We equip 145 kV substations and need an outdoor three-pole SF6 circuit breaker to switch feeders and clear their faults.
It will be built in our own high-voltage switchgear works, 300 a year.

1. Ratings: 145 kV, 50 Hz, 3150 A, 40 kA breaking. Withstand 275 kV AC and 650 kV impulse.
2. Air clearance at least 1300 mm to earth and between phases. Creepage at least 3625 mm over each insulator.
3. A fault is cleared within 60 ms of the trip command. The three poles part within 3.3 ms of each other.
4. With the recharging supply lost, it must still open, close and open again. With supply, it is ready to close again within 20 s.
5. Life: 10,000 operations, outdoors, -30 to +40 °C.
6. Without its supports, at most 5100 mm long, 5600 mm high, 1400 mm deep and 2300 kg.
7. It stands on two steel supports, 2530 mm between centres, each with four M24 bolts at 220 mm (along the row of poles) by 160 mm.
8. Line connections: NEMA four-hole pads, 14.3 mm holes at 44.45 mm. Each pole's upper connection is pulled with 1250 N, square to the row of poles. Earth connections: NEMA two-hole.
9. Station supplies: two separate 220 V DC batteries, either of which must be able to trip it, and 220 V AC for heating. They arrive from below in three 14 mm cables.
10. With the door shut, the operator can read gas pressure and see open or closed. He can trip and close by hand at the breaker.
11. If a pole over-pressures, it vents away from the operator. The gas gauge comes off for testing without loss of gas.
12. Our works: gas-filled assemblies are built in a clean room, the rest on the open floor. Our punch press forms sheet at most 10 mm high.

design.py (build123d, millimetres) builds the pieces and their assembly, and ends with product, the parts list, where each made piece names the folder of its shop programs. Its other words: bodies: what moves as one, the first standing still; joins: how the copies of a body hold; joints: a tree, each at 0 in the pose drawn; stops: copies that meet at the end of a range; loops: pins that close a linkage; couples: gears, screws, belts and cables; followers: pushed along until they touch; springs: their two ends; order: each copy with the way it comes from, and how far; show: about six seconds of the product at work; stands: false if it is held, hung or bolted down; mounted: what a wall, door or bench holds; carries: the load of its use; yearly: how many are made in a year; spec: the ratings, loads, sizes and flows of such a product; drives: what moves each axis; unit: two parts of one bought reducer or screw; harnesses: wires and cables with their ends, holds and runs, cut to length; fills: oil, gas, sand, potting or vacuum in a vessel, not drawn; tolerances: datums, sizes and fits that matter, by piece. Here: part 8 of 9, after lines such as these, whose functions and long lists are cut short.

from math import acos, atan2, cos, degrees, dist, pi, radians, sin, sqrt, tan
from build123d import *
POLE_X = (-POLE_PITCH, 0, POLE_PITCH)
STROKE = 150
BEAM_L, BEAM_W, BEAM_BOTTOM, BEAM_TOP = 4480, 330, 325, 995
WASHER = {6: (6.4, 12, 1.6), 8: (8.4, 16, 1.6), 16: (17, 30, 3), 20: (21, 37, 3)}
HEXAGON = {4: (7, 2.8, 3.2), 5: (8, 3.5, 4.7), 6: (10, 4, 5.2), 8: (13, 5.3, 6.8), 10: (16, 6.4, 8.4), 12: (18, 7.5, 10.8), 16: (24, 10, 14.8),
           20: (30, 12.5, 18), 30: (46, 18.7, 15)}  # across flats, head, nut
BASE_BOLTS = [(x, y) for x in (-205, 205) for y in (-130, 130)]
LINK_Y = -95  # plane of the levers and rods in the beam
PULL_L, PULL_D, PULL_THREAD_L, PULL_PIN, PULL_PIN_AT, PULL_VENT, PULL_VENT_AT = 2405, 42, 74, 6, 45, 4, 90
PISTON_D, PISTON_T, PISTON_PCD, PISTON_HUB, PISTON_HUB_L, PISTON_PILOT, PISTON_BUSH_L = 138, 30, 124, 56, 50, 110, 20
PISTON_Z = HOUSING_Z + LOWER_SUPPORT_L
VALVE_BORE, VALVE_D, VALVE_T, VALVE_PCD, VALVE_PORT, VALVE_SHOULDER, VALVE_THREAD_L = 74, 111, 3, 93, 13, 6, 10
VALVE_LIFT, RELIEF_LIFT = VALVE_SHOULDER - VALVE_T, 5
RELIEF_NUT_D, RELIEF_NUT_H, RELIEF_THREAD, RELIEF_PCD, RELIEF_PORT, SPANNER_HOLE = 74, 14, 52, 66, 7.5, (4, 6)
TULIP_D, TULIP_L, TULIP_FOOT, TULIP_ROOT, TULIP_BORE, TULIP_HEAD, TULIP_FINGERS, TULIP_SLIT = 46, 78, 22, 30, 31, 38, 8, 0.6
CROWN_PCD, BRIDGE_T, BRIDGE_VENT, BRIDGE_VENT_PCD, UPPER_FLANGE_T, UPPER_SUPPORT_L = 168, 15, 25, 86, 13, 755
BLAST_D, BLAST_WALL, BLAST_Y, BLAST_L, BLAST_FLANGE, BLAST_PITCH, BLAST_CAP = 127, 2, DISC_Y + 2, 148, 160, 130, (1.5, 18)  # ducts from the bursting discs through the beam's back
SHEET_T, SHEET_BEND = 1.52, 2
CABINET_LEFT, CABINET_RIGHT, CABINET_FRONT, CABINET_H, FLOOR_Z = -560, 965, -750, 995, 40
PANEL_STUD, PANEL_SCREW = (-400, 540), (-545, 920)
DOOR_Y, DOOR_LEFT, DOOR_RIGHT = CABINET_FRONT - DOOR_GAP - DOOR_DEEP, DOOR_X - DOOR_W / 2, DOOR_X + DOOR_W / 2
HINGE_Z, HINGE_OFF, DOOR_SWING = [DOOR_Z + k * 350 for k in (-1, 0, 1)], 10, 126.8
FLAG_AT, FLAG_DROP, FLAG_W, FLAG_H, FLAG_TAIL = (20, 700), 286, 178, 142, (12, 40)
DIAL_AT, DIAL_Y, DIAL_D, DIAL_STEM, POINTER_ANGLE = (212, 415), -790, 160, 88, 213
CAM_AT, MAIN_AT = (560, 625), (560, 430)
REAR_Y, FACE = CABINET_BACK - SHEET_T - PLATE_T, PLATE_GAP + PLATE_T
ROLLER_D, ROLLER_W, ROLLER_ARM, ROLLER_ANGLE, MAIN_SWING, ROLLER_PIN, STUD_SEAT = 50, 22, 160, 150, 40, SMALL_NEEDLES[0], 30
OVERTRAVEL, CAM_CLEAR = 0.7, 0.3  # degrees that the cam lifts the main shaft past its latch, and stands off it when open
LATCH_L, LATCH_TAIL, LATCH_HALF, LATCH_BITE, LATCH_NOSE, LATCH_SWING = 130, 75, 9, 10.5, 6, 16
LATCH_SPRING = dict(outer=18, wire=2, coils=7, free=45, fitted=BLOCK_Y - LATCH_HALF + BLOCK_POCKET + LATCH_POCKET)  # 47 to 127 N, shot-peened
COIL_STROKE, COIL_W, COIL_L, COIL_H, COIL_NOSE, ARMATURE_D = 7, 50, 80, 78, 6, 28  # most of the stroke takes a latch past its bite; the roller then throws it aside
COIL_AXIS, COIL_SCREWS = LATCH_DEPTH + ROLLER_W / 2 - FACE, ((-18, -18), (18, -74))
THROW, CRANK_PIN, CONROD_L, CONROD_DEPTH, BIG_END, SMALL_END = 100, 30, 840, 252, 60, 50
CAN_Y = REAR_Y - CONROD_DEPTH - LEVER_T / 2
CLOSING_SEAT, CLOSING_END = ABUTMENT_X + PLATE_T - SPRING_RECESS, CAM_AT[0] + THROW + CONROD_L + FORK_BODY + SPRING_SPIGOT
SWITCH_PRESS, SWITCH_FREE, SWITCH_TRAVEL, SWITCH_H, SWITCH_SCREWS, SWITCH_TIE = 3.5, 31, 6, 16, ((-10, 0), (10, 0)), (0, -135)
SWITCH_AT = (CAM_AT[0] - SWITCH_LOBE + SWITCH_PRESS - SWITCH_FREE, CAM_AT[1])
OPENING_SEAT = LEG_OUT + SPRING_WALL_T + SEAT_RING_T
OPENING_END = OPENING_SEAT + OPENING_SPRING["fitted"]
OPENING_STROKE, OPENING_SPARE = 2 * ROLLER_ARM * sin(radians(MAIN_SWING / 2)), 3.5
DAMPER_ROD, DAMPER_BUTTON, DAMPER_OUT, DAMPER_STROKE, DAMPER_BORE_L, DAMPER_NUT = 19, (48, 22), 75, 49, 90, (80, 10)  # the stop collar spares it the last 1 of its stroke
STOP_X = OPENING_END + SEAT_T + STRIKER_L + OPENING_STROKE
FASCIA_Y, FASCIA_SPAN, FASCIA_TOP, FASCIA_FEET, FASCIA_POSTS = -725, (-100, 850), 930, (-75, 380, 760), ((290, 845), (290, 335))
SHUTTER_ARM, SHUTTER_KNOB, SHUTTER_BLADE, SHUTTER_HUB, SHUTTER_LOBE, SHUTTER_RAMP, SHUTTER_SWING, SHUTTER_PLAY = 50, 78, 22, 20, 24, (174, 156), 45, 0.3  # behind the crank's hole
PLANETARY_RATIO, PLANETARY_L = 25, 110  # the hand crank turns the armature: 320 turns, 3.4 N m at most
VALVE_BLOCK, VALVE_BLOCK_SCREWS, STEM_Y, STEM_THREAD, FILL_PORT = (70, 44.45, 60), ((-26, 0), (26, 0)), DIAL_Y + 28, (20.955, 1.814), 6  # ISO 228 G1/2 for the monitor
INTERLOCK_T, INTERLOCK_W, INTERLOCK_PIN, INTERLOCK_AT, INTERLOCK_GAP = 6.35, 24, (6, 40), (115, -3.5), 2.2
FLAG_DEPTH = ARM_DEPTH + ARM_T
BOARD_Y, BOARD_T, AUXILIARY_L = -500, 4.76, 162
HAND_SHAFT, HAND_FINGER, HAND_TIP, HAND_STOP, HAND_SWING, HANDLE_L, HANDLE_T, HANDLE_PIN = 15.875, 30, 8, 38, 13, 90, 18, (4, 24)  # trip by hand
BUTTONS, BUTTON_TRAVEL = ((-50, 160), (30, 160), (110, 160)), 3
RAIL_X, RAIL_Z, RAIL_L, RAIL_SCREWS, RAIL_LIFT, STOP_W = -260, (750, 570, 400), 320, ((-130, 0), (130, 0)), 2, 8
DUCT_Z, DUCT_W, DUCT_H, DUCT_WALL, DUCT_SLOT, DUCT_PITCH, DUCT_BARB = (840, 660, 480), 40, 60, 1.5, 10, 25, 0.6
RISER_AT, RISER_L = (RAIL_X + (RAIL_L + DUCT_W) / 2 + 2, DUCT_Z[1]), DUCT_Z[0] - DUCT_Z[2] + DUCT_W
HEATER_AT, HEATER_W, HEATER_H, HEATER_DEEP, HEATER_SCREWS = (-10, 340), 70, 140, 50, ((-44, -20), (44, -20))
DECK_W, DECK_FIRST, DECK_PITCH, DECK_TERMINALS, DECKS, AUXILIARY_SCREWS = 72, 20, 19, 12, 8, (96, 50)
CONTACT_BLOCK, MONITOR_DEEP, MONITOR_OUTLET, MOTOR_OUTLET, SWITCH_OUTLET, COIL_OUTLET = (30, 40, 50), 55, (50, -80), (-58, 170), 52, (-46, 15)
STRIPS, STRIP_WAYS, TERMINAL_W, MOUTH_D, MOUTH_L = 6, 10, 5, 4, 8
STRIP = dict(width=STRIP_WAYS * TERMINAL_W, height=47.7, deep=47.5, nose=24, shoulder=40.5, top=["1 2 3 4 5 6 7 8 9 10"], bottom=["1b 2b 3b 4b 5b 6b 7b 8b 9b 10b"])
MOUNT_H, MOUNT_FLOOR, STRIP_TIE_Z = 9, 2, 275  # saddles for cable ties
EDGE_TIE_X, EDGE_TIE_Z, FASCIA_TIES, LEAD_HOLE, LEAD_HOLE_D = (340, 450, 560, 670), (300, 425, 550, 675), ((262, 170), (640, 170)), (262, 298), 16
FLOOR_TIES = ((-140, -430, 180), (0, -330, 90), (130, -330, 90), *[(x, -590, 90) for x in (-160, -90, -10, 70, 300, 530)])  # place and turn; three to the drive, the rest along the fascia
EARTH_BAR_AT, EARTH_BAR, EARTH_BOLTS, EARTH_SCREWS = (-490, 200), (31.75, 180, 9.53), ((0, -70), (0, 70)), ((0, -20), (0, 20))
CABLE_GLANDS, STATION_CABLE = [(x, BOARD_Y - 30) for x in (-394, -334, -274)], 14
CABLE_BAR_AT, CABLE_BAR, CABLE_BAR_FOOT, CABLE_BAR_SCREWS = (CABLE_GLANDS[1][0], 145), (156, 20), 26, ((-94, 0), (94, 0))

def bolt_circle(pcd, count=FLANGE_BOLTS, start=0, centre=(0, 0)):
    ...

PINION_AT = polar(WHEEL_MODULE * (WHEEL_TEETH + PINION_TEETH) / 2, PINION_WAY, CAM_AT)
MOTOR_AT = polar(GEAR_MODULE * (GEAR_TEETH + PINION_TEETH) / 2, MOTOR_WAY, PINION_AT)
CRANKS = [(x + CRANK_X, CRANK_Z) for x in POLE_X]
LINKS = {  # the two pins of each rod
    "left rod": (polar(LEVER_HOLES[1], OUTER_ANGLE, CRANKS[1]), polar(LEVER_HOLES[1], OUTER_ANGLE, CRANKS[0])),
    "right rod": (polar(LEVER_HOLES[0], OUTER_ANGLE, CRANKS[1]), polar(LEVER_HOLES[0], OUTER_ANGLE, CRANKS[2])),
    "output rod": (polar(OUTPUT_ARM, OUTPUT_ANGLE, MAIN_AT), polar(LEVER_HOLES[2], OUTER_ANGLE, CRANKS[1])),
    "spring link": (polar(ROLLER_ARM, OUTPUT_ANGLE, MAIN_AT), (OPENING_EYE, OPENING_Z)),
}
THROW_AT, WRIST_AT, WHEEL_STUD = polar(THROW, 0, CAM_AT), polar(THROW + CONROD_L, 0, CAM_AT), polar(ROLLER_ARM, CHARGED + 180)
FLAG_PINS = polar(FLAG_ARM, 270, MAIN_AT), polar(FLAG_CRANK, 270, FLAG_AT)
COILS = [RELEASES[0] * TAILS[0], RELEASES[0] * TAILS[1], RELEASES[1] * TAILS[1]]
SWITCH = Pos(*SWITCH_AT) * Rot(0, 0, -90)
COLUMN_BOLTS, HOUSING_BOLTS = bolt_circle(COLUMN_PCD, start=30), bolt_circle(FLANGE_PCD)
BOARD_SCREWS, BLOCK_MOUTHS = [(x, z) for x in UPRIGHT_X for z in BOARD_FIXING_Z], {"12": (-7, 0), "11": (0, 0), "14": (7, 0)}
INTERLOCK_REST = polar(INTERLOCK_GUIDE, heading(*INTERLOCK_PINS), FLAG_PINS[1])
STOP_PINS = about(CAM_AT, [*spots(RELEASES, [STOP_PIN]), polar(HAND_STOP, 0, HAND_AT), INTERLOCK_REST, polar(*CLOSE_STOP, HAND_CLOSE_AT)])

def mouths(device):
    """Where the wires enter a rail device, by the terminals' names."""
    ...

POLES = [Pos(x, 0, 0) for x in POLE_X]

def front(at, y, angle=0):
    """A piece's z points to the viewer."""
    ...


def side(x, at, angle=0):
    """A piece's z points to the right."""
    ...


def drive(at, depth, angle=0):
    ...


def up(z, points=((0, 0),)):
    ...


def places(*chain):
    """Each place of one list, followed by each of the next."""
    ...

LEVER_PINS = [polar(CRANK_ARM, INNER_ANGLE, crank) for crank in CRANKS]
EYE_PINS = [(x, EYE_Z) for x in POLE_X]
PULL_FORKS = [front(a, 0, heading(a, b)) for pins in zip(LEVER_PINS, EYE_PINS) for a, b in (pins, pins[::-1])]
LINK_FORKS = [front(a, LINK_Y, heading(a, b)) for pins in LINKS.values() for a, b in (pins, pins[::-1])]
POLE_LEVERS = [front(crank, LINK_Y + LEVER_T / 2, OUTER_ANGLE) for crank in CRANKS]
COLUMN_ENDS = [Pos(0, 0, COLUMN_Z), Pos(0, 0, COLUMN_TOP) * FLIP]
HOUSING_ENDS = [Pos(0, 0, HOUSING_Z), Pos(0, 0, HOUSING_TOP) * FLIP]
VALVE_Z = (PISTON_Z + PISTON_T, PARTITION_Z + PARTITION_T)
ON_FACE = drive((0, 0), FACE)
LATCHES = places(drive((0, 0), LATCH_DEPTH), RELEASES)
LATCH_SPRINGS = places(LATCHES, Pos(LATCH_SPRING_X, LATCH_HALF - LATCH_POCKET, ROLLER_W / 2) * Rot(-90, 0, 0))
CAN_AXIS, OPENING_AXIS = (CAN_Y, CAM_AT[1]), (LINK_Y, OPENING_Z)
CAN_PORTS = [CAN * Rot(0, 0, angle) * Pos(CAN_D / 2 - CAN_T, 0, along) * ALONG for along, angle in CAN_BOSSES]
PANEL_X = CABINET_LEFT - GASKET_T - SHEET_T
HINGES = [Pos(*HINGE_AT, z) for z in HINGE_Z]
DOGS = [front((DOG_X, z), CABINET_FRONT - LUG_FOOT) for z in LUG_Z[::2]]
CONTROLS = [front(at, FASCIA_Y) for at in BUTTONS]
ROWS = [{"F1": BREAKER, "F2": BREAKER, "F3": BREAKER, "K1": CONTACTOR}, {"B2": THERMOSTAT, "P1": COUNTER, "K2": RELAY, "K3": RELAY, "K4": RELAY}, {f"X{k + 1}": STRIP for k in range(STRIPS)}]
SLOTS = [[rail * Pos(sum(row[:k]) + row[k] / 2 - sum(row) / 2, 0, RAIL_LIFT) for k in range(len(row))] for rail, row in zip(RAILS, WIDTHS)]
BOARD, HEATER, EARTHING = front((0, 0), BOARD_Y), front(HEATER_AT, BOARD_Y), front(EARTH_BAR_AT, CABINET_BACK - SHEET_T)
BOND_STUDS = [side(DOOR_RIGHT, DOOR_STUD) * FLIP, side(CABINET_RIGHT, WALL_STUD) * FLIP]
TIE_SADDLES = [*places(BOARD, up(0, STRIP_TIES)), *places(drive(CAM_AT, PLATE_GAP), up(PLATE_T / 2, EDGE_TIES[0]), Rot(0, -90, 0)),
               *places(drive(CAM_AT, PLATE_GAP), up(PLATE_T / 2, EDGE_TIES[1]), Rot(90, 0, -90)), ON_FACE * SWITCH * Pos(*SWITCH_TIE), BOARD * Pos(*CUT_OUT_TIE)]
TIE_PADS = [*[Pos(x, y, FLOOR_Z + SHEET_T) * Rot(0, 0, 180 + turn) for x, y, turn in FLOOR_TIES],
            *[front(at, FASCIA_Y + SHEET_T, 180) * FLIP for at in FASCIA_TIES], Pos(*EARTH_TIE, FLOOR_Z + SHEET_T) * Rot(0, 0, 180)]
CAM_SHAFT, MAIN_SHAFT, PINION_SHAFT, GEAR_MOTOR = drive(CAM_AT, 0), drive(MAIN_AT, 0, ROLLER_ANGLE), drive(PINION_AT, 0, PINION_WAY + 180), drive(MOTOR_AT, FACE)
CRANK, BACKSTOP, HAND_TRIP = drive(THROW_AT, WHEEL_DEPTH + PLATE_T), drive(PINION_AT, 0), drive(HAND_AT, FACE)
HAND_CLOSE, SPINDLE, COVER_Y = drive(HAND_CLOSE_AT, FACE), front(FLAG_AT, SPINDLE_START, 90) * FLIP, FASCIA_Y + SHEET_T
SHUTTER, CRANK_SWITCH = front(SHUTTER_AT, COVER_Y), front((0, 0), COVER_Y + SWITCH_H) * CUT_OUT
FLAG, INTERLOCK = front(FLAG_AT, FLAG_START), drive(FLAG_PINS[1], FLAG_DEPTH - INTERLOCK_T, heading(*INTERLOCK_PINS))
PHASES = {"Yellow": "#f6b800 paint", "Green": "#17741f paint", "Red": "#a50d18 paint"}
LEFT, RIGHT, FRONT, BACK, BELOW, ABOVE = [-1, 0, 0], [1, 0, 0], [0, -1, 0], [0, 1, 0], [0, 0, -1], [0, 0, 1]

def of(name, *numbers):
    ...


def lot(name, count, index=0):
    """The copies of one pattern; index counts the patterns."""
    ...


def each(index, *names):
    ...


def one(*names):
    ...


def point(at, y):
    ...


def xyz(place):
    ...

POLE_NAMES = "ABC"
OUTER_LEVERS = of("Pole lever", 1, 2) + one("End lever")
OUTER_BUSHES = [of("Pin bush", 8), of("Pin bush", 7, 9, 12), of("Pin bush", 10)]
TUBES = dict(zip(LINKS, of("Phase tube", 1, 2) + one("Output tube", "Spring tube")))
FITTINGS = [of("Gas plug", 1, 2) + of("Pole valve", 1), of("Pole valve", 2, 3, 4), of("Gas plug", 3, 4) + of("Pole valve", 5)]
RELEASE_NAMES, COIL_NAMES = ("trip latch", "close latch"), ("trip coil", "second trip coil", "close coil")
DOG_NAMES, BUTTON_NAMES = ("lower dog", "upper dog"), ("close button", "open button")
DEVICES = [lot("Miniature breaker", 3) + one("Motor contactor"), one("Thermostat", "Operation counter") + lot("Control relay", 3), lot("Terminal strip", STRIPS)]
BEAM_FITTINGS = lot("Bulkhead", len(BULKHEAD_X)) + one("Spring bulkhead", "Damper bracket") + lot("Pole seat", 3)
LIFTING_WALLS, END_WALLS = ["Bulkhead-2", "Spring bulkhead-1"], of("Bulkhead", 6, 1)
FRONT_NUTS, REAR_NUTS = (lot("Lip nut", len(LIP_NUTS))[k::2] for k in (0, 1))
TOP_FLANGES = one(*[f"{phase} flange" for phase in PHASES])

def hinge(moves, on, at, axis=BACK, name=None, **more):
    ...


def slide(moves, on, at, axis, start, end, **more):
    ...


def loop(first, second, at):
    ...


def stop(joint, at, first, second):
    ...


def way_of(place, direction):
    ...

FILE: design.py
SPARE_SWING = degrees(OPENING_SPARE / ROLLER_ARM)
PLUNGERS = places(ON_FACE, COILS, up(COIL_AXIS))
TRIPPED = {"trip coil": COIL_STROKE, "open": MAIN_SWING}  # only then does the interlock free the closing latch
JOINTS = [
    hinge("cam shaft", "frame", point(CAM_AT, REAR_Y), name="charge", after={"open": -OVERTRAVEL - CAM_CLEAR}),  # one way only, by the backstop; the cam itself closes the main shaft
    hinge("pinion shaft", "frame", point(PINION_AT, REAR_Y)),
    hinge("motor", "frame", point(MOTOR_AT, REAR_Y - FACE)),
    hinge("armature", "frame", point(MOTOR_AT, REAR_Y - FACE - 2 * PLANETARY_L)),
    hinge("connecting rod", "cam shaft", point(THROW_AT, CAN_Y)),
    slide("spring plate", "frame", [CLOSING_END, *CAN_AXIS], LEFT, 0, 2 * THROW),
    hinge("main shaft", "frame", point(MAIN_AT, REAR_Y), name="open", range=[-SPARE_SWING, MAIN_SWING], after={"trip coil": COIL_STROKE}, holds_by=["Roller-2", "Latch-1"]),
    *[hinge(name, on, point(LINKS[name][0], LINK_Y)) for name, on in (("output rod", "main shaft"), ("spring link", "main shaft"))],
    *[hinge(f"crank {pole}", "frame", point(crank, 0), FRONT) for pole, crank in zip(POLE_NAMES, CRANKS)],
    *[hinge(name, "crank B", point(LINKS[name][0], LINK_Y)) for name in ("left rod", "right rod")],
    slide("spring rod", "frame", [OPENING_SEAT, *OPENING_AXIS], RIGHT, -OPENING_SPARE, OPENING_STROKE),
    slide("damper", "frame", [STOP_X, *OPENING_AXIS], RIGHT, 0, DAMPER_STROKE),
    slide("limit switch", "frame", point(SWITCH_AT, REAR_Y - FACE - SWITCH_H / 2), LEFT, 0, SWITCH_TRAVEL),
    hinge("flag link", "main shaft", point(FLAG_PINS[0], REAR_Y - FLAG_DEPTH)),
    hinge("flag", "frame", point(FLAG_AT, FASCIA_Y)),
    hinge("interlock", "flag", xyz(INTERLOCK)),
    hinge("hand trip", "frame", xyz(HAND_TRIP), FRONT, range=[0, HAND_SWING], holds_by="hand"),
    hinge("hand close", "frame", xyz(HAND_CLOSE), range=[0, HAND_SWING], after=TRIPPED, holds_by="hand"),
    hinge("crank shutter", "frame", xyz(SHUTTER), FRONT, range=[0, SHUTTER_SWING], holds_by="hand"),
    slide("crank switch", "frame", xyz(CRANK_SWITCH * Pos(0, 0, SWITCH_H / 2)), LEFT, 0, SWITCH_TRAVEL),
    hinge("trip latch", "frame", xyz(LATCHES[0]), range=[0, LATCH_SWING]),
    hinge("close latch", "frame", xyz(LATCHES[1]), range=[0, LATCH_SWING], after=TRIPPED),
    *[slide(name, "frame", xyz(place), way_of(place, BACK), 0, COIL_STROKE) for name, place in zip(COIL_NAMES[:2], PLUNGERS)],
    slide("close coil", "frame", xyz(PLUNGERS[2]), way_of(PLUNGERS[2], BACK), 0, COIL_STROKE, after=TRIPPED),
    *[hinge(name, "frame", xyz(DOGS[k]), holds_by=each(k, "Wave washer", "Door dog")) for k, name in enumerate(DOG_NAMES)],
    *[slide(name, "frame", xyz(place), BACK, 0, BUTTON_TRAVEL) for name, place in zip(BUTTON_NAMES, CONTROLS)],
    hinge("selector", "frame", xyz(CONTROLS[2]), range=[0, 90], holds_by=one("Selector barrel", "Selector knob")),
    hinge("door", "frame", xyz(HINGES[0]), ABOVE, range=[0, DOOR_SWING], after=dict.fromkeys(DOG_NAMES, 90), holds_by="hand", lifts_off=True),
]
LOOPS = [
    loop("connecting rod", "spring plate", point(WRIST_AT, CAN_Y)),
    loop("flag link", "flag", point(FLAG_PINS[1], REAR_Y - FLAG_DEPTH)),
    {**loop("interlock", "frame", point(INTERLOCK_REST, REAR_Y - FLAG_DEPTH + INTERLOCK_T / 2)), "type": "slot", "along": way_of(INTERLOCK, RIGHT)},
    *[loop(name, far, point(LINKS[name][1], LINK_Y)) for name, far in zip(LINKS, ("crank A", "crank C", "crank B", "spring rod"))],
]
STOPS = [
    stop("open", MAIN_SWING, "Striker nut-1", "Stop collar-1"),
    stop("open", -SPARE_SWING, "Spring seat-1", "Spring guide-1"),
    stop("door", DOOR_SWING, "Door-1", "Door frame-1"),
    *[stop("hand trip", at, "Trip finger-1", "Stop pin-3") for at in (0, HAND_SWING)],
    *[stop("hand close", at, "Close finger-1", "Stop pin-5") for at in (0, HAND_SWING)],
    *[stop("crank shutter", at, "Shutter knob-1", "Crank plate-1") for at in (0, SHUTTER_SWING)],
    *[stop(name, at, *each(k, "Latch", other)) for k, name in enumerate(RELEASE_NAMES) for at, other in ((0, "Stop pin"), (LATCH_SWING, "Latch block"))],
    *[stop(name, at, *each(k, "Coil plunger", "Release coil")) for k, name in enumerate(COIL_NAMES) for at in (0, COIL_STROKE)],
]
SPRINGS = [
    {"copy": "Closing spring-1", "from": ["frame", [CLOSING_SEAT, *CAN_AXIS]], "to": ["spring plate", [CLOSING_END, *CAN_AXIS]]},
    {"copy": "Opening spring-1", "from": ["frame", [OPENING_SEAT, *OPENING_AXIS]], "to": ["spring rod", [OPENING_END, *OPENING_AXIS]]},
    *[{"copy": f"Latch spring-{k + 1}", "from": ["frame", xyz(place * Pos(0, 0, LATCH_SPRING["fitted"]))], "to": [RELEASE_NAMES[k], xyz(place)]} for k, place in enumerate(LATCH_SPRINGS)],
]
for p, (pole, x) in enumerate(zip(POLE_NAMES, POLE_X)):
    JOINTS += [
        hinge(f"pull rod {pole}", f"crank {pole}", point(LEVER_PINS[p], 0)),
        slide(f"contact {pole}", "frame", [x, 0, PISTON_Z], BELOW, -5, STROKE),
        slide(f"refill valve {pole}", "frame", [x, 0, VALVE_Z[0]], ABOVE, 0, VALVE_LIFT, holds_by="load"),
        slide(f"check valve {pole}", f"contact {pole}", [x, 0, VALVE_Z[1]], ABOVE, 0, VALVE_LIFT, holds_by="load"),
        slide(f"relief valve {pole}", "frame", [x, 0, PISTON_Z], BELOW, 0, RELIEF_LIFT, holds_by="load"),
    ]
    LOOPS.append(loop(f"pull rod {pole}", f"contact {pole}", point(EYE_PINS[p], 0)))
    for k, (valve, seat) in enumerate((("refill", "Piston"), ("check", "Partition")), 2 * p):
        STOPS += [stop(f"{valve} valve {pole}", 0, *each(k, "Valve plate"), *each(p, seat)), stop(f"{valve} valve {pole}", VALVE_LIFT, *each(k, "Valve plate"), *each(3 * k, "Valve screw"))]
    STOPS += [stop(f"relief valve {pole}", at, *each(p, "Relief plate", other)) for at, other in ((0, "Piston"), (RELIEF_LIFT, "Relief nut"))]
    SPRINGS.append({"copy": f"Relief spring-{p + 1}", "from": ["frame", [x, 0, PISTON_Z - PISTON_HUB_L + RELIEF_NUT_H]], "to": [f"relief valve {pole}", [x, 0, PISTON_Z - VALVE_T]]})


# ---- Wiring
# F1 control, F2 motor, F3 heating; K1 motor contactor, K2 anti-pumping, K3 and K4 gas lock-out, one on each battery; B2 thermostat; P1 counter; S1 auxiliary switch.
# The station's cables end on the strips X1 to X3, those of fascia, drive and heater on X4 to X6.
COIL_AMPS, MOTOR_AMPS, HEATER_AMPS, SIGNAL_AMPS, FERRULE_L = 2.5, 3.5, 0.5, 0.1, 5
EARTH, PAIR, SIX = "green-yellow", ("brown", "blue"), ("brown", "blue", "black", "grey", "white", "red")
LOOMS = {  # each supply has a loom of its own: its height in the ducts, then colour, current, and each net from terminal to terminal
    "Control circuit": (29, ("dark blue", COIL_AMPS, {
        "control in+": "X1:3 F1:1", "control in-": "X1:4 F1:3", "control+": "F1:2 X4:1 X4:7", "control-": "X5:10 F1:4 P1:2 K2:A2 K3:A2 X5:8", "remote+": "X4:2 X2:1",
        "close": "X2:2 X4:3 K2:11 S1:13", "anti-pump": "S1:14 K2:A1 K2:14", "close once": "K2:12 K3:11", "close with gas": "K3:12 X5:3", "close when charged": "X5:4 S1:21",
        "close coil": "S1:22 P1:1 X5:7", "trip": "X2:3 X4:4 K3:21", "trip with gas": "K3:22 S1:33", "trip coil": "S1:34 X5:9", "gas low": "X4:8 K3:A1"})),
    "Second trip circuit": (50, ("violet", COIL_AMPS, {
        "second+": "X3:1 X4:9", "second gas low": "X4:10 K4:A1", "second trip": "X3:2 K4:11", "second trip with gas": "K4:12 S1:43", "second trip coil": "S1:44 X6:1",
        "second-": "X6:2 K4:A2 X3:3"})),
    "Motor circuit": (18, ("black", MOTOR_AMPS, {
        "motor in+": "X1:5 F2:1", "motor in-": "X1:6 F2:3", "motor fused+": "K1:1 F2:2 X5:1", "motor fused-": "K1:5 F2:4 K1:A2", "run down": "X5:2 X6:9",
        "crank out": "X6:10 K1:A1", "motor series": "K1:2 K1:3", "motor+": "K1:4 X6:3", "motor-": "K1:6 X6:4"})),
    "Heater circuit": (10, (EARTH, 0, {"PE": "X6:5 X1:1 X6:8 X1:2"}), ("brown", HEATER_AMPS, {"L": "X1:7 F3:1", "L fused": "F3:2 B2:1", "L heater": "B2:2 X6:6"}),
                       ("blue", HEATER_AMPS, {"N": "X1:8 F3:3", "N heater": "F3:4 X6:7"})),
    "Signal circuit": (41, ("orange", SIGNAL_AMPS, {
        "charged a": "X2:4 X5:5", "charged b": "X2:5 X5:6", "closed a": "X2:6 S1:53", "closed b": "X2:7 S1:54", "open a": "X2:8 S1:61", "open b": "X2:9 S1:62",
        "alarm a": "X3:4 X4:5", "alarm b": "X3:5 X4:6", "locked a": "X3:6 K3:41", "locked b": "X3:7 K3:44", "second locked a": "X3:8 K4:41", "second locked b": "X3:9 K4:44"})),
}
NETS = {"X2:10": "spare a", "X3:10": "spare b"} | {terminal: net for _, *circuits in LOOMS.values() for _, _, nets in circuits for net, chain in nets.items() for terminal in chain.split()}


def dressed(start, end, way, radius=12, **more):
    """Wires bent along a way and cut to its length."""
    legs = [Vector(b) - Vector(a) for a, b in zip(way, way[1:])]
    turns = [radians(a.get_angle(b)) for a, b in zip(legs, legs[1:])]
    length = sum(leg.length for leg in legs) - radius * sum(2 * tan(turn / 2) - turn for turn in turns)
    return {"via": [start, round(length + 0.5), *way[1:-1], end], "dressed": True, **more}


def middle(points):
    return [sum(values) / len(values) for values in zip(*points)]


def ferrules(copy, pins, out):
    return {"on": copy, "by": "ferrule", "at": middle(pins.values()), "out": out, "pins": pins}


def on_board(x, z, depth):
    return x, BOARD_Y - depth, z


def panel_ends(wired):
    """These terminals, in groups that share a slot of a duct: one edge of a device, half a strip, or the left side of the auxiliary switch."""
    groups = []
    for row, copies, slots in zip(ROWS, DEVICES, SLOTS):
        for (tag, device), copy, slot in zip(row.items(), copies, slots):
            sides = {}
            for pin, (x, y, z) in mouths(device).items():
                if f"{tag}:{pin}" in wired:
                    sides.setdefault((y > 0, device is STRIP and x > 0), {})[pin] = xyz(slot * Pos(x, y, z))
            groups += [(tag, ferrules(copy, pins, ABOVE if top else BELOW)) for (top, _), pins in sides.items()]
    contacts = sorted(name[3:] for name in wired if name.startswith("S1"))  # the first figure counts the decks
    if contacts:
        pins = {pin: on_board(FLAG_AT[0] - DECK_W / 2, FLAG_AT[1] + DECK_TERMINALS * (int(pin) % 2 - 0.5), DECK_FIRST + DECK_PITCH * (int(pin[0]) - 1)) for pin in contacts}
        groups.append(("S1", ferrules("Auxiliary switch-1", pins, LEFT)))
    return {f"{tag}:{min(end['pins'])}": end for tag, end in groups}


def duct_way(end, depth):
    """The way from the middle of the riser, along the ducts and through the nearest slot, to a group of terminals."""
    nearest = lambda value, origin: origin + DUCT_PITCH * ((value - origin) // DUCT_PITCH + 0.5)
    (x, y, z), out, riser = end["at"], end["out"], RISER_AT[0]
    if out == LEFT:
        slot = nearest(z, RISER_AT[1])
        trunk, branch = [(riser, slot)], [on_board(riser + DUCT_W, slot, depth), *[(riser + DUCT_W + 5, y, z)] * (BOARD_Y - y > DUCT_H)]
    else:
        duct, slot = min(DUCT_Z, key=lambda height: abs(height - z)), nearest(x, RAIL_X)
        trunk = [(riser, duct), *[(slot + k * DUCT_PITCH, duct) for k in range(int((riser - DUCT_W - slot) // DUCT_PITCH), 0, -1)], (slot, duct)]
        branch = [(slot, (2 * y + BOARD_Y - depth) / 3, duct - out[2] * (DUCT_W / 2 + 5))]
    return [*[on_board(*at, depth) for at in dict.fromkeys([RISER_AT, *trunk])], *branch, (x + out[0] * FERRULE_L, y, z + out[2] * FERRULE_L)]


def shared(*ways):
    """The index of the last point that these ways have in common."""
    return sum(len(set(points)) == 1 for points in zip(*ways)) - 1


def duct_of(way):
    """The duct in which a run lies for most of its length, if there is one."""
    lengths = {}
    for a, b in zip(way, way[1:]):
        x, _, z = middle([a, b])
        duct = "Riser duct-1" if x == RISER_AT[0] else f"Wiring duct-{DUCT_Z.index(z) + 1}" if z in DUCT_Z else None
        lengths[duct] = lengths.get(duct, 0) + dist(a, b)
    return {"in": duct for duct, length in lengths.items() if duct and length > 0.7 * sum(lengths.values())}


def branch_out(start, ways, holds):
    """The runs from an end or breakout along these ways to their ends; where the ways part, a breakout is added to holds."""
    runs = []
    for second in dict.fromkeys(way[1] for way in ways.values()):
        bundle = {name: way for name, way in ways.items() if way[1] == second}
        (name, way), last = next(iter(bundle.items())), shared(*bundle.values())
        if len(bundle) > 1:
            name = f"breakout {len(holds) + 1}"
            holds[name] = {"at": way[last], "along": RIGHT if way[last][0] < RISER_AT[0] else ABOVE}
            runs += branch_out(name, {end: rest[last:] for end, rest in bundle.items()}, holds)
        runs.append(dressed(start, name, way[:last + 1], **duct_of(way[:last + 1])))
    return runs


def loom(name, depth, *circuits):
    wires = [(net, pair, colour, amps) for colour, amps, nets in circuits for net, chain in nets.items() for pair in zip(chain.split(), chain.split()[1:])]
    ends, holds = panel_ends({terminal for _, pair, _, _ in wires for terminal in pair}), {}
    (first, stem), *others = [(key, duct_way(end, depth)) for key, end in ends.items()]
    runs = branch_out(first, {key: stem[:shared(stem, way):-1] + way[shared(stem, way):] for key, way in others}, holds)
    pin_of = {f"{key[:2]}:{pin}": f"{key}.{pin}" for key, end in ends.items() for pin in end["pins"]}
    return {"name": name, "after": "Auxiliary switch screw-1", "ends": ends, "holds": holds, "runs": runs,
            "wires": [[net, pin_of[a], pin_of[b], f"1.5 mm2 {colour}", amps] for net, (a, b), colour, amps in wires]}


def tied(name, mount, first, *bundles, **more):
    """Numbered ties on a row of mounts, round bundles of these diameters."""
    row = {"Tie saddle": TIE_SADDLES, "Tie pad": TIE_PADS}[mount][first - 1:]
    return {f"{name} {k + 1}": {"tie": f"{mount}-{first + k}", "at": xyz(row[k] * Pos(0, 0, MOUNT_H + d / 2)), "along": way_of(row[k], BACK), **more} for k, d in enumerate(bundles)}


def strip_end(strip, first, count):
    """Ferrules in the lower row of a terminal strip."""
    return ferrules(f"Terminal strip-{strip}", {str(n): xyz(SLOTS[2][strip - 1] * Pos(*mouths(STRIP)[f"{n}b"])) for n in range(first, first + count)}, BELOW)


def outlet(copy, place, at, out):
    return {"on": copy, "by": "lead", "at": xyz(place * Pos(*at)), "out": way_of(place, out)}


def lug(copy, d, place, out):
    return {"on": copy, "by": f"ring M{d}", "at": xyz(place), "out": out, "row": way_of(place, ABOVE)}


def cabled(*cables, **more):
    """Each cable has a name, its far end, its kind, a strip and its first terminal there, the cores' colours and a current."""
    return {"ends": {key: end for name, far, _, strip, first, colours, _ in cables for key, end in ((name, far), (f"{name} cores", strip_end(strip, first, len(colours))))},
            "cables": [{"kind": kind, **more, "from": f"{name} cores", "to": name,
                        "cores": [[NETS[f"X{strip}:{first + k}"], str(first + k), str(k + 1), colour, amps * (colour != EARTH)] for k, colour in enumerate(colours)]}
                       for name, _, kind, strip, first, colours, amps in cables]}


def station_harness(strip, name, first, colours, mm2, amps):
    """It goes on to the station under its gland."""
    gland = CABLE_GLANDS[strip - 1]
    return {"name": f"Station {name}",
            **cabled((name, {"by": "open", "at": [*gland, 2], "out": ABOVE}, f"{len(colours)}x{mm2} screened cable", strip, first, colours, amps), d=STATION_CABLE),
            "holds": {"gland": {"by": f"Cable gland-{strip}", "at": [*gland, FLOOR_Z - 12], "along": ABOVE},
                      "bar": {"tie": "Cable bar-1", "at": [*gland, CABLE_BAR_AT[1]], "along": ABOVE}, **tied("plate", "Tie saddle", strip, STATION_CABLE)},
            "runs": [[name, 26, "gland", 118, "bar", 132, "plate 1", 98, f"{name} cores"]]}


COIL_LEADS = [outlet(f"Release coil-{k + 1}", ON_FACE * coil, (-COIL_W / 2 - COIL_NOSE, *COIL_OUTLET), LEFT) for k, coil in enumerate(COILS)]
FASCIA_CABLES = cabled(("monitor", outlet("Monitor case-1", front(DIAL_AT, STEM_Y), MONITOR_OUTLET, FRONT), "6x0.75 cable", 4, 5, SIX, SIGNAL_AMPS),
                       ("crank switch", outlet("Crank switch body-1", CRANK_SWITCH, (0, -SWITCH_OUTLET, SWITCH_H / 2), FRONT), "2x0.75 cable", 6, 9, PAIR, SIGNAL_AMPS))
BLOCK_BACKS = places(CONTROLS, up(-SHEET_T - CONTACT_BLOCK[2]))
HARNESSES = [
    *[loom(name, *circuits) for name, circuits in LOOMS.items()],
    station_harness(1, "supplies", 2, (EARTH, *["black"] * 6), 2.5, MOTOR_AMPS),
    station_harness(2, "commands", 1, ["black"] * STRIP_WAYS, 1.5, COIL_AMPS),
    station_harness(3, "second trip and gas", 1, ["black"] * STRIP_WAYS, 1.5, COIL_AMPS),

    {"name": "Drive", "after": "Control plate screw-1",
     **cabled(("limit switch", outlet("Limit switch body-1", ON_FACE * SWITCH, (0, -SWITCH_OUTLET, SWITCH_H / 2), FRONT), "6x0.75 cable", 5, 1, SIX, COIL_AMPS),
              ("close coil", COIL_LEADS[2], "2x0.75 cable", 5, 7, PAIR, COIL_AMPS),
              ("trip coil", COIL_LEADS[0], "2x0.75 cable", 5, 9, PAIR, COIL_AMPS),
              ("second trip coil", COIL_LEADS[1], "2x0.75 cable", 6, 1, PAIR, COIL_AMPS),
              ("motor", outlet("Motor case-1", drive(MOTOR_AT, FACE), (0, *MOTOR_OUTLET), BELOW), "3x1.5 cable", 6, 3, (*PAIR, EARTH), MOTOR_AMPS),
              ("heater", outlet("Heater-1", HEATER, (0, -HEATER_H / 2, 12), FRONT), "3x0.75 silicone cable", 6, 6, (*PAIR, EARTH), HEATER_AMPS)),
     "holds": {**tied("plate", "Tie saddle", 5, 13, 13), **tied("floor", "Tie pad", 1, 17, 17, 17), **tied("edge", "Tie saddle", 7, 13, 13, 13, 5.6),
               **tied("foot", "Tie saddle", 11, 13, 7, 7, 7), **tied("face", "Tie saddle", 15, 7.6)},
     "runs": [*[[f"{name} cores", 103, "plate 1"] for name in ("limit switch", "close coil", "trip coil")],
              *[[f"{name} cores", 103, "plate 2"] for name in ("second trip coil", "motor", "heater")],
              *[{"via": via, "cover": "ties"} for via in (["plate 1", 275, "floor 1"], ["plate 2", 280, "floor 1", 200, "floor 2", 132, "floor 3"],
                                                          ["floor 3", 320, "edge 1", 127, "edge 2", 127, "edge 3"], ["floor 3", 235, "foot 1"])],
              ["plate 2", 170, "heater"], ["floor 3", 255, "trip coil"], ["edge 3", 140, "face 1", 86, "limit switch"], ["edge 3", 127, "edge 4", 80, "close coil"],
              ["foot 1", 150, "second trip coil"], ["foot 1", 112, "foot 2", 112, "foot 3", 112, "foot 4", 305, "motor"]]},
    {"name": "Fascia", "after": "Fascia screw-3", "cables": FASCIA_CABLES["cables"],
     "ends": {**FASCIA_CABLES["ends"], "X4": strip_end(4, 1, 4),
              **{name: ferrules(f"Contact block-{k + 1}", {pin: xyz(back * Pos(*at)) for pin, at in BLOCK_MOUTHS.items()}, BACK)
                 for k, (name, back) in enumerate(zip(("close", "open", "selector"), BLOCK_BACKS))}},
     "holds": {**tied("plate", "Tie saddle", 4, 13), **tied("side", "Tie saddle", 16, 5.6), **tied("floor", "Tie pad", 4, 13, 13, 14, 14, 5.6, 5.6), **tied("fascia", "Tie pad", 10, 7.6, 5.6)},
     "runs": [["X4", 103, "plate 1"], ["monitor cores", 103, "plate 1"],
              {"via": ["plate 1", 280, "floor 1", 71, "floor 2", 81, "floor 3", 81, "floor 4"], "cover": "spiral"},
              *[[f"floor {k + 2}", 160, name] for k, name in enumerate(("close", "open", "selector"))], ["floor 4", 295, "fascia 1", 210, point(LEAD_HOLE, FASCIA_Y), "monitor"],
              ["crank switch cores", 103, "side 1", 290, "floor 3"], ["floor 4", 232, "floor 5", 232, "floor 6", 235, "fascia 2", 275, "crank switch"]],
     "wires": [[net, a, b, "1.5 mm2 dark blue", COIL_AMPS] for net, a, b in (
         ("control+", "X4.1", "selector.11"), ("remote+", "selector.12", "X4.2"), ("local+", "selector.14", "open.11"),
         ("local+", "open.11", "close.11"), ("close", "close.14", "X4.3"), ("trip", "open.14", "X4.4"))]},
    {"name": "Terminal earth", "after": "Control plate screw-1",
     "ends": {"bar": lug("Earth screw-1", 6, EARTHING * Pos(*EARTH_SCREWS[0], EARTH_BAR[2]), RIGHT), "X1": strip_end(1, 1, 1)},
     "holds": tied("floor", "Tie pad", 12, 4.4),
     "runs": [["bar", 370, "floor 1", 380, "X1"]], "wires": [["PE", "bar.1", "X1.1", f"4 mm2 {EARTH}"]]},
    {"name": "Panel bond", "after": "Panel bolt-1",
     "ends": {"bar": lug("Earth screw-2", 6, EARTHING * Pos(*EARTH_SCREWS[1], EARTH_BAR[2]), LEFT), "panel": lug("Panel bolt-5", 12, side(PANEL_X + SHEET_T + HEXAGON[12][2], PANEL_STUD), BELOW)},
     "runs": [["bar", 480, [-530, -230, 240], [-525, -380, 380], "panel"]], "wires": [["PE", "bar.1", "panel.1", f"6 mm2 flex {EARTH}"]]},
    {"name": "Door bond", "after": "@door",
     "ends": {name: lug(f"Earth stud-{k + 1}", 6, BOND_STUDS[k] * Pos(0, 0, SHEET_T + WASHER[6][2]), BELOW) for k, name in enumerate(("door", "wall"))},
     "runs": [["door", 330, [DOOR_RIGHT - 50, CABINET_FRONT, 130], "wall"]], "wires": [["PE", "door.1", "wall.1", f"6 mm2 flex {EARTH}"]]},
]


# ---- Order of assembly
def listed(copies):
    return [copies] if isinstance(copies, str) else copies


def fit(way, travel, *lots):
    """One step for each copy or list of copies, all from the same side."""
    return [{"put": listed(copies), "from": way, "travel": travel} for copies in lots]


def lead(copies, *path, **more):
    return [{"put": listed(copies), "path": [list(move) for move in path], **more}]


def laid(how, copies):
    return [{"put": copies, "in_place": how}]


def swing(at, axis, angle):
    return {"at": at, "axis": axis, "angle": angle}


def around(seat, lift, points, *lots):
    """Fasteners on a bolt circle come in from the side, one by one, and go down onto their seat."""
    return [step for copies in lots for copy, (x, y) in zip(copies, points) for step in lead(copy, way_of(seat, (0, 0, lift)), way_of(seat, (x, y, 0)))]


def group(name, first, *steps):
    return [{"group": name, "steps": [{"put": listed(first)}] + [step for some in steps for step in some]}]


def pinned(*forks):
    """The pins go in from behind, their circlips from the front."""
    return fit(BACK, 55, *of("Clevis pin", *forks)) + fit(FRONT, 10, of("Pin circlip", *forks))


def cemented(name, body, flanges, cement):
    return group(name, body, fit(BELOW, 150, flanges[0]), laid("poured", cement[:1]), fit(ABOVE, 150, flanges[1]), laid("poured", cement[1:]))


def pole_order(p):
    pole, phase = POLE_NAMES[p], list(PHASES)[p]
    along = way_of(PULL_FORKS[2 * p], RIGHT)
    return [
        *group(f"inner lever {pole}", each(p, "Inner lever"), fit(FRONT, 30, each(2 * p, "Pin bush"))),
        *group(f"rod {pole}", each(p, "Pull rod"), fit([-c for c in along], 90, each(2 * p, "Pull rod fork")), fit(along, 90, each(2 * p + 1, "Pull rod fork")),
               fit(FRONT, 50, lot("Pull rod pin", 2, p)), fit(RIGHT, 80, f"@inner lever {pole}"), pinned(2 * p + 1)),
        *group(f"gland {pole}", each(p, "Seal gland"), fit(BACK, 40, each(p, "Front needle cup", "Front needles"), each(p, "Gland O-ring")), fit(FRONT, 30, *lot("Shaft seal", 2, p), *each(p, "Seal washer", "Seal circlip"))),
        *group(f"outer lever {pole}", OUTER_LEVERS[p], fit(FRONT, 30, OUTER_BUSHES[p])),
        *cemented(f"column {pole}", each(p, "Support column"), lot("Column flange", 2, p), lot("Column cement", 2, p)),
        *cemented(f"housing {pole}", each(p, "Interrupter housing"), each(p, "Housing flange") + [TOP_FLANGES[p]], lot("Housing cement", 2, p)),
        *group(f"piston {pole}", each(p, "Piston"), fit(ABOVE, 50, each(2 * p, "Piston bush"), each(2 * p, "Valve plate"), lot("Valve screw", 3, 2 * p)),
               fit(BELOW, 80, each(2 * p + 1, "Piston bush"), *each(p, "Piston band", "Relief plate", "Relief spring", "Relief nut"))),
        *group(f"partition {pole}", each(p, "Partition"), fit(ABOVE, 30, each(2 * p + 1, "Valve plate"), lot("Valve screw", 3, 2 * p + 1))),
        *group(f"cylinder {pole}", each(p, "Puffer cylinder"), fit(ABOVE, 50, f"@partition {pole}", each(p, "Heating chamber")),
               *[fit(way, 15, screw) for way, screw in zip((FRONT, BACK), lot("Lock screw", 2, p))]),
        *group(f"tulip {pole}", each(p, "Tulip"), fit(ABOVE, 20, lot("Tulip tip", TULIP_FINGERS, p))),
        *group(f"lower terminal {pole}", each(p, "Lower terminal"), fit(ABOVE, 20, lot("Terminal dowel", 2, 2 * p))),
        *group(f"upper terminal {pole}", f"{phase} terminal-1", fit(BELOW, 20, lot("Terminal dowel", 2, 2 * p + 1))),
        *group(f"puffer {pole}", each(p, "Actuating tube"), fit(BELOW, 90, each(p, "Tube eye")), fit(FRONT, 45, each(p, "Tube pin"), each(2 * p + 1, "Pin bush")),
               fit(ABOVE, 420, f"@cylinder {pole}", f"@tulip {pole}"),
               laid("wound", each(p, "Tulip spring")), fit(ABOVE, 210, *each(p, "Auxiliary nozzle", "Main nozzle", "Main contact"), lot("Contact screw", 6, p))),
        *group(f"arcing pin {pole}", each(p, "Arcing pin"), fit(BELOW, 20, each(p, "Arcing tip"))),
        *group(f"bridge {pole}", each(p, "Contact bridge"), fit(BELOW, 50, f"@arcing pin {pole}"), fit(ABOVE, 30, *each(p, "Arcing pin washer", "Arcing pin nut"))),
        *group(f"crown {pole}", each(p, "Finger crown"), laid("wound", lot("Crown spring", 2, p))),
        *group(f"fixed contact {pole}", each(p, "Upper support"), fit(BELOW, 220, f"@bridge {pole}", f"@crown {pole}", each(p, "Contact shield")),
               around(Pos(), 50, bolt_circle(CROWN_PCD), lot("Crown screw", 6, p)), fit(ABOVE, 60, f"@upper terminal {pole}"),
               fit(BELOW, 45, lot("Support screw", 6, 2 * p + 1))),
        *group(f"pole {pole}", each(p, "Crank housing"),
               fit(FRONT, 140, each(p, "Rear needle cup", "Rear needles")), lead(f"@rod {pole}", (-9, 0, 0), (0, 0, 200)),
               fit(FRONT, 170, *each(p, "Pole shaft", "Thrust washer"), f"@gland {pole}", lot("Gland screw", 4, p), f"@outer lever {pole}", *each(p, "End washer", "End lock washer", "End bolt")),
               fit(BELOW, 30, FITTINGS[p]),
               fit(ABOVE, PULL_L + 50, *each(p, "Case O-ring", "Base plate")),
               *[lead(lot("Case screw", 8, p)[k::2], (0, 0, -35), (0, y, 0)) for k, y in enumerate((-200, 200))], fit(ABOVE, 40, lot("Column stud", 6, p)),
               fit(BACK, 30, *each(p, "Disc O-ring", "Bursting disc"), lot("Disc screw", 6, p)),
               fit(ABOVE, PULL_L + 50, each(2 * p, "Column O-ring"), f"@column {pole}"), around(COLUMN_ENDS[0], 40, COLUMN_BOLTS, lot("Column washer", 6, 2 * p), lot("Column nut", 6, p)),
               fit(ABOVE, 600, each(2 * p + 1, "Column O-ring"), f"@lower terminal {pole}"), around(COLUMN_ENDS[1], 55, COLUMN_BOLTS, lot("Column washer", 6, 2 * p + 1), lot("Column bolt", 6, p)),
               fit(ABOVE, 600, each(p, "Lower support")), fit(ABOVE, 60, lot("Support screw", 6, 2 * p), each(p, "Sliding contact"), f"@piston {pole}", lot("Piston screw", 6, p)),
               fit(ABOVE, 320, f"@puffer {pole}"), fit(BACK, 140, each(2 * p + 1, "Clevis pin")), fit(FRONT, 80, each(2 * p + 1, "Pin circlip")),
               fit(ABOVE, 1250, each(3 * p, "Housing O-ring"), f"@housing {pole}"),
               fit(BELOW, 90, lot("Flange washer", 6, 2 * p), lot("Flange bolt", 6, p)), around(HOUSING_ENDS[0], 35, HOUSING_BOLTS, lot("Flange washer", 6, 2 * p + 1), lot("Flange nut", 6, p)),
               fit(ABOVE, 1020, each(3 * p + 1, "Housing O-ring"), f"@fixed contact {pole}"),
               fit(ABOVE, 110, each(p, "Sieve bag"), lot("Sieve post", 3, p), each(p, "Sieve plate"), lot("Sieve screw", 3, p), each(3 * p + 2, "Housing O-ring"), f"{phase} cap-1",
                   lot(f"{phase} washer", 6), lot(f"{phase} bolt", 6)),
               around(HOUSING_ENDS[1], 35, HOUSING_BOLTS, lot(f"{phase} washer", 6, 1), lot(f"{phase} nut", 6))),
    ]


def link_order(k, name):
    along = way_of(LINK_FORKS[2 * k], RIGHT)
    ends = list(enumerate(([-c for c in along], along), 2 * k))
    return [*[step for n, way in ends for step in group(f"fork {n + 1}", each(n, "Link fork"), fit([-c for c in way], 80, each(n, "Lock nut")))],
            *group(name, TUBES[name], *[fit(way, 60, f"@fork {n + 1}") for n, way in ends])]


def bearing(n):
    return each(n, "Shaft bearing outer", "Shaft bearing inner")


NEEDLE_HOSTS = lot("Roller", 3) + lot("Latch", 2)
DRIVE_ORDER = [
    *[step for k, host in enumerate(NEEDLE_HOSTS) for step in group(f"needles {k + 1}", host, fit(FRONT, 30, each(k, "Small needle cup", "Small needles")))],
    *group("cam shaft", "Cam shaft-1", fit(BACK, 110, "Cam-1", "Cam spacer-1", bearing(0)), fit(FRONT, 170, "Cam spacer-2", bearing(2))),
    *group("main shaft", "Main shaft-1", fit(BACK, 190, "Roller spacer-1", "Roller cheek-1", "Cheek spacer-1", bearing(1)), fit(FRONT, 120, "@needles 1", "Roller cheek-2", "Cheek spacer-2", bearing(3)),
           fit(BACK, 75, "Roller pin-1"), fit(FRONT, 10, "Drive circlip-1")),
    *group("reduction gear", "Reduction gear-1", fit(FRONT, 30, "Freewheel-1")),
    *group("pinion shaft", "Pinion shaft-1", fit(way_of(PINION_SHAFT, FRONT), 20, "Backstop key-1"),
           fit(BACK, 80, one("Backstop outer", "Backstop inner"), each(1, "Pinion bearing outer", "Pinion bearing inner"))),
    *group("close latch", "@needles 5", fit(BACK, 30, "Interlock pin-1")),
    *group("hand trip", "Trip shaft-1", fit(BACK, 90, "Trip finger-1")),
    *group("hand close", "Close shaft-1", fit(BACK, 90, "Close finger-1")),
    *group("motor", one("Motor case", "Motor shaft", "Motor armature"), fit(BACK, 30, "Motor pinion-1")),
    *group("latch arm", "Latch arm-1", fit(FRONT, 35, "Roller stud-1", "@needles 2", "Drive circlip-2"), fit(BACK, 30, "Stud washer-1", "Stud screw-1")),
    *group("wheel", "Charging wheel-1", fit(BACK, 35, "Roller stud-2", "@needles 3", "Drive circlip-3"), fit(FRONT, 35, "Crank pin-1", "Stud washer-2", "Stud screw-2"),
           fit(BACK, 30, "Stud washer-3", "Stud screw-3")),
    *group("drive", "Rear plate-1",
           fit(FRONT, 170, lot("Pillar", 3), lot("Latch post", 2), "@pinion shaft", lot("Backstop screw", 6), "@main shaft", "@cam shaft",
               "@reduction gear", "Gear spacer-1", one("Pinion bearing outer", "Pinion bearing inner"), "Front plate-1", lot("Drive bolt", 3), lot("Stop pin", len(STOP_PINS)),
               "@motor", lot("Motor screw", 4), "@latch arm", "@needles 4", "@close latch", of("Drive circlip", 4, 5), "Switch cam-1"),
           fit(LEFT, 100, "Arm pin-1"), fit(BELOW, 40, "Cam set screw-1"),
           *[fit(way_of(LATCHES[k], BACK), 20, *each(k, "Latch spring", "Latch block")) for k in (0, 1)],
           fit(FRONT, 100, lot("Block screw", 4), *[each(k, "Release coil", "Coil plunger") for k in range(3)], lot("Coil screw", 6), "Tie saddle-15", "Saddle screw-15",
               one("Limit switch body", "Limit switch plunger"), lot("Switch screw", 2), "@wheel", "Charging pinion-1", of("End washer", 5, 6), of("End lock washer", 5, 6), of("End bolt", 5, 6)),
           fit(RIGHT, 50, "Abutment-1", lot("Abutment screw", 8)), *[fit(way, 20, of("Tie saddle", *row), of("Saddle screw", *row)) for row, way in ((range(7, 11), LEFT), (range(11, 15), BELOW))]),
    *group("connecting rod", "Connecting rod-1", fit(FRONT, 30, ["Crank bush-1", "Pin bush-15"]), fit(RIGHT, 60, "Spring fork-1"), pinned(15)),
    *group("spring plate", "Spring plate-1", *[fit(way, 30, *each(k, "Guide peg", "Guide ring")) for k, way in enumerate((BELOW, ABOVE))]),
    *group("cylinder", "Cylinder shell-1", fit(LEFT, 20, "Cylinder flange-1"), fit(RIGHT, 20, "Cylinder flange-2"),
           *[fit(way_of(port, ABOVE), 30, each(k, "Cylinder boss"), plug) for k, (port, plug) in enumerate(zip(CAN_PORTS, one("Grease plug", "Breather")))]),
    *group("sealed cylinder", "@cylinder", fit(LEFT, 10, "Cylinder O-ring-1"), fit(RIGHT, 10, "Cylinder O-ring-2")),
]
CABINET_ORDER = [
    *[step for k in (0, 1) for step in group(f"upright {k + 1}", each(k, "Upright"), fit(BACK, 40, lot("Upright nut", 2, k)))],
    *group("cabinet", "Cabinet shell-1", fit(RIGHT, 20, lot("Weld nut", 4)), fit(BACK, 600, "Cabinet floor-1"), fit(BELOW, 10, lot("Clinch nut", 3)),
           fit(BACK, 20, "Cabinet back-1"), fit(FRONT, 300, "@upright 1", "@upright 2", "Spindle boss-1"),
           fit(FRONT, 50, "Earth bar-1", lot("Earth bolt", 2), lot("Earth screw", 2), "Door frame-1", lot("Hinge lower half", 3) + lot("Dog boss", 2) + one("Padlock staple")),
           fit(BELOW, 20, lot("Cable gland", 3)), fit(ABOVE, 20, lot("Gland locknut", 3), lot("Tie pad", len(FLOOR_TIES)), "Tie pad-12"), fit(RIGHT, 20, "Earth stud-2"),
           fit(LEFT, 20, "Earth washer-2", "Earth stud nut-2"), fit(FRONT, 20, "Flag bush-2"), fit(BACK, 40, of("Earth nut", 3, 4))),
    *group("flag shaft", "Flag shaft-1", fit(FRONT, 30, "Flag hub-1")),
    *group("flag spindle", "Flag spindle-1", fit(FRONT, 160, "Flag crank-1")),
    *group("controls", "Control plate-1", fit(FRONT, 30, lot("DIN rail", 3), lot("Rail screw", 6)),
           *[fit(RIGHT, RAIL_L, each(k, "End stop"), *row, each(k + 3, "End stop")) for k, row in enumerate(DEVICES)],
           fit(FRONT, 70, lot("Wiring duct", 3) + one("Riser duct", "Heater", "Cable bar") + lot("Tie saddle", STRIPS) + of("Tie saddle", 16),
               lot("Duct screw", 8) + lot("Heater screw", 2) + lot("Cable bar screw", 2) + lot("Saddle screw", STRIPS) + of("Saddle screw", 16),
               one("Auxiliary switch", "Auxiliary switch shaft"), lot("Auxiliary switch screw", 4), lot("Duct cover", 3) + one("Riser cover"), "@flag shaft"), fit(RIGHT, 25, "Flag pin-1")),
    *group("monitor", "Valve block-1", fit(ABOVE, 30, "Monitor valve-1", "Monitor washer-1", one("Monitor case", "Monitor dial", "Monitor pointer")), fit(RIGHT, 20, "Fill coupling-1"), fit(BACK, 20, "Pipe union-1")),
    *group("fascia", "Fascia-1", fit(FRONT, 40, "@monitor", *[each(k, "Push button barrel", "Push button") for k in (0, 1)], one("Selector barrel", "Selector knob")),
           fit(BACK, 20, lot("Valve block screw", 2), lot("Contact block", 3), of("Tie pad", 10, 11), "Lead grommet-1")),
    *group("drive cover", "Drive cover-1", fit(BACK, 20, "Sight pane-1")),
    *group("crank plate", "Crank plate-1", fit(BACK, 30, "Crank shutter-1", "Shutter pivot-1", one("Crank switch body", "Crank switch plunger")),
           fit(FRONT, 30, "Shutter nut-1", "Shutter knob-1", lot("Crank switch screw", 2)), fit(BACK, 10, lot("Crank switch nut", 2))),
    *group("window frame", "Window frame-1", fit(BACK, 10, lot("Window stud", 8))),
    *group("door", "Door-1", fit(RIGHT, 20, lot("Hinge upper half", 3), "Earth stud-1"), fit(LEFT, 20, "Earth washer-1", "Earth stud nut-1"),
           fit(FRONT, 90, lot("Door lug", 3), "@window frame", lot("Diagram screw", 4)),
           fit(BACK, 90, "Window gasket-1", "Window pane-1", lot("Window nut", 8), "Vent screen-1", "Diagram plate-1", lot("Diagram nut", 4))),
    *group("side panel", "Side panel-1", fit(LEFT, 30, "Panel bolt-5"), fit(RIGHT, 30, "Earth nut-1", "Earth nut-2")),
]
ORDER = [
    *[step for p in range(3) for step in pole_order(p)],
    *[step for k, name in enumerate(LINKS) for step in link_order(k, name)],
    *DRIVE_ORDER,
    *CABINET_ORDER,
    *group("output lever", "Output lever-1", fit(FRONT, 30, of("Pin bush", 11, 13))),
    *group("spring rod", "Spring rod-1", fit(FRONT, 30, "Pin bush-14")),
    *[step for name, copy, ends in (("left pipe", "Pole pipe-1", (0, 1)), ("beam pipe", "Beam pipe-1", (2,)), ("right pipe", "Pole pipe-2", (3, 4)))
      for step in group(name, copy, fit(ABOVE, 20, *[each(k, "Coupling tail", "Coupling nut") for k in ends]))],
    *group("opening spring", "Spring guide-1", fit(LEFT, 30, "Guide bush-1"), fit(RIGHT, 460, "Guide bush-2", "Seat ring-1", "Opening spring-1")),
    *[step for k, wall in enumerate(LIFTING_WALLS) for step in group(f"lifting wall {k + 1}", wall, fit(ABOVE, 60, each(k, "Eye boss")))],
    *[step for k, way in enumerate((LEFT, RIGHT)) for step in group(f"end wall {k + 1}", END_WALLS[k], fit(way, 10, lot("End cover nut", 4, k)))],
    *group("beam rear", "Beam rear-1", lead(REAR_NUTS, (0, 0, 10), (0, -BEAM_W, 0)), fit(FRONT, 20, lot("Pipe stay", 4), lot("Blast nut", 12))),
    *[step for p, pole in enumerate(POLE_NAMES) for step in group(f"duct {pole}", each(p, "Blast duct"), fit(BACK, 40, each(p, "Blast flange")))],
    *[step for k in (0, 1) for step in group(f"leg seat {k + 1}", each(k, "Leg seat"), fit(ABOVE, 20, lot("Leg rib", 2, k)))],

    {"put": one("Beam front")},
    *lead(FRONT_NUTS, (0, 0, 10), (0, BEAM_W, 0)),
    *fit(BACK, BEAM_W, "@lifting wall 1", "@lifting wall 2", "@end wall 1", "@end wall 2",
         [copy for copy in BEAM_FITTINGS if copy not in LIFTING_WALLS + END_WALLS], lot("Mount bar", 3), "@leg seat 1", "@leg seat 2", "@beam rear", lot("Earth lug", 2)),
    *fit(ABOVE, 60, lot("Eye bolt", 2)),
    *[step for p, pole in enumerate(POLE_NAMES) for step in fit(ABOVE, 400, each(p, "Base O-ring"), f"@pole {pole}")
      + around(POLES[p], 65, BASE_BOLTS, lot("Base washer", 4, p), lot("Base bolt", 4, p))],
    *lead(lot("Base nut", 12)[0::2], (0, 0, -400), (0, 40, 0), (0, 0, -400)),
    *lead(lot("Base nut", 12)[1::2], (0, 0, -400), (0, -40, 0), (0, 0, -400)),
    *fit(BACK, BLAST_L, *[f"@duct {pole}" for pole in POLE_NAMES], lot("Blast bolt", 12), lot("Blast cap", 3)),
    *lead("@opening spring", (30, 0, 0), (0, 60, 0), (0, 0, -400)),
    *fit(LEFT, 30, lot("Guide screw", 3)),
    *fit(LEFT, BEAM_L, "@spring rod"),
    *lead("Spring seat-1", (120, 0, 0), (0, 60, 0), (0, 0, -400)),
    *lead("Striker nut-1", (100, 0, 0), (0, 60, 0), (0, 0, -400)),
    *lead("Damper nut-1", (20, 0, 0), (0, 60, 0), (400, 0, 0)),  # held behind the bracket while the damper is screwed through it
    *fit(RIGHT, 400, one("Damper body", "Damper rod")),
    *lead("Damper nut-2", (-150, 0, 0), (0, 60, 0), (0, 0, -400)),
    *lead("Damper nut-3", (-115, 0, 0), (0, 60, 0), (0, 0, -400)),
    *lead("Stop collar-1", (-100, 0, 0), (0, 60, 0), (0, 0, -400)),
    *fit(FRONT, 100, "@cabinet", lot("Cabinet bolt", 2)),
    *lead("@drive", (0, -84, 0), (-80, 0, 0), (0, -700, 0)),
    *fit(FRONT, 300, of("Drive bolt", 4, 5, 6, 7)),
    *lead("@right rod", (70, 0, 0), (0, 0, -52), (2400, 0, 0), turn=swing(xyz(LINK_FORKS[2]), BACK, 1.5)),
    *lead("@left rod", way_of(POLE_LEVERS[0], (110, 0, 0)), (-2400, 0, 0)),
    *lead("@output lever", (0, 60, 0), (0, 0, -500)),
    *fit(BACK, 30, "End washer-4", "End lock washer-4", "End bolt-4"),
    *lead("@output rod", (-70, 0, -15), (0, 60, 0), (-115, 0, 0), (0, 0, -500), turn=swing(xyz(LINK_FORKS[4]), FRONT, 15)),
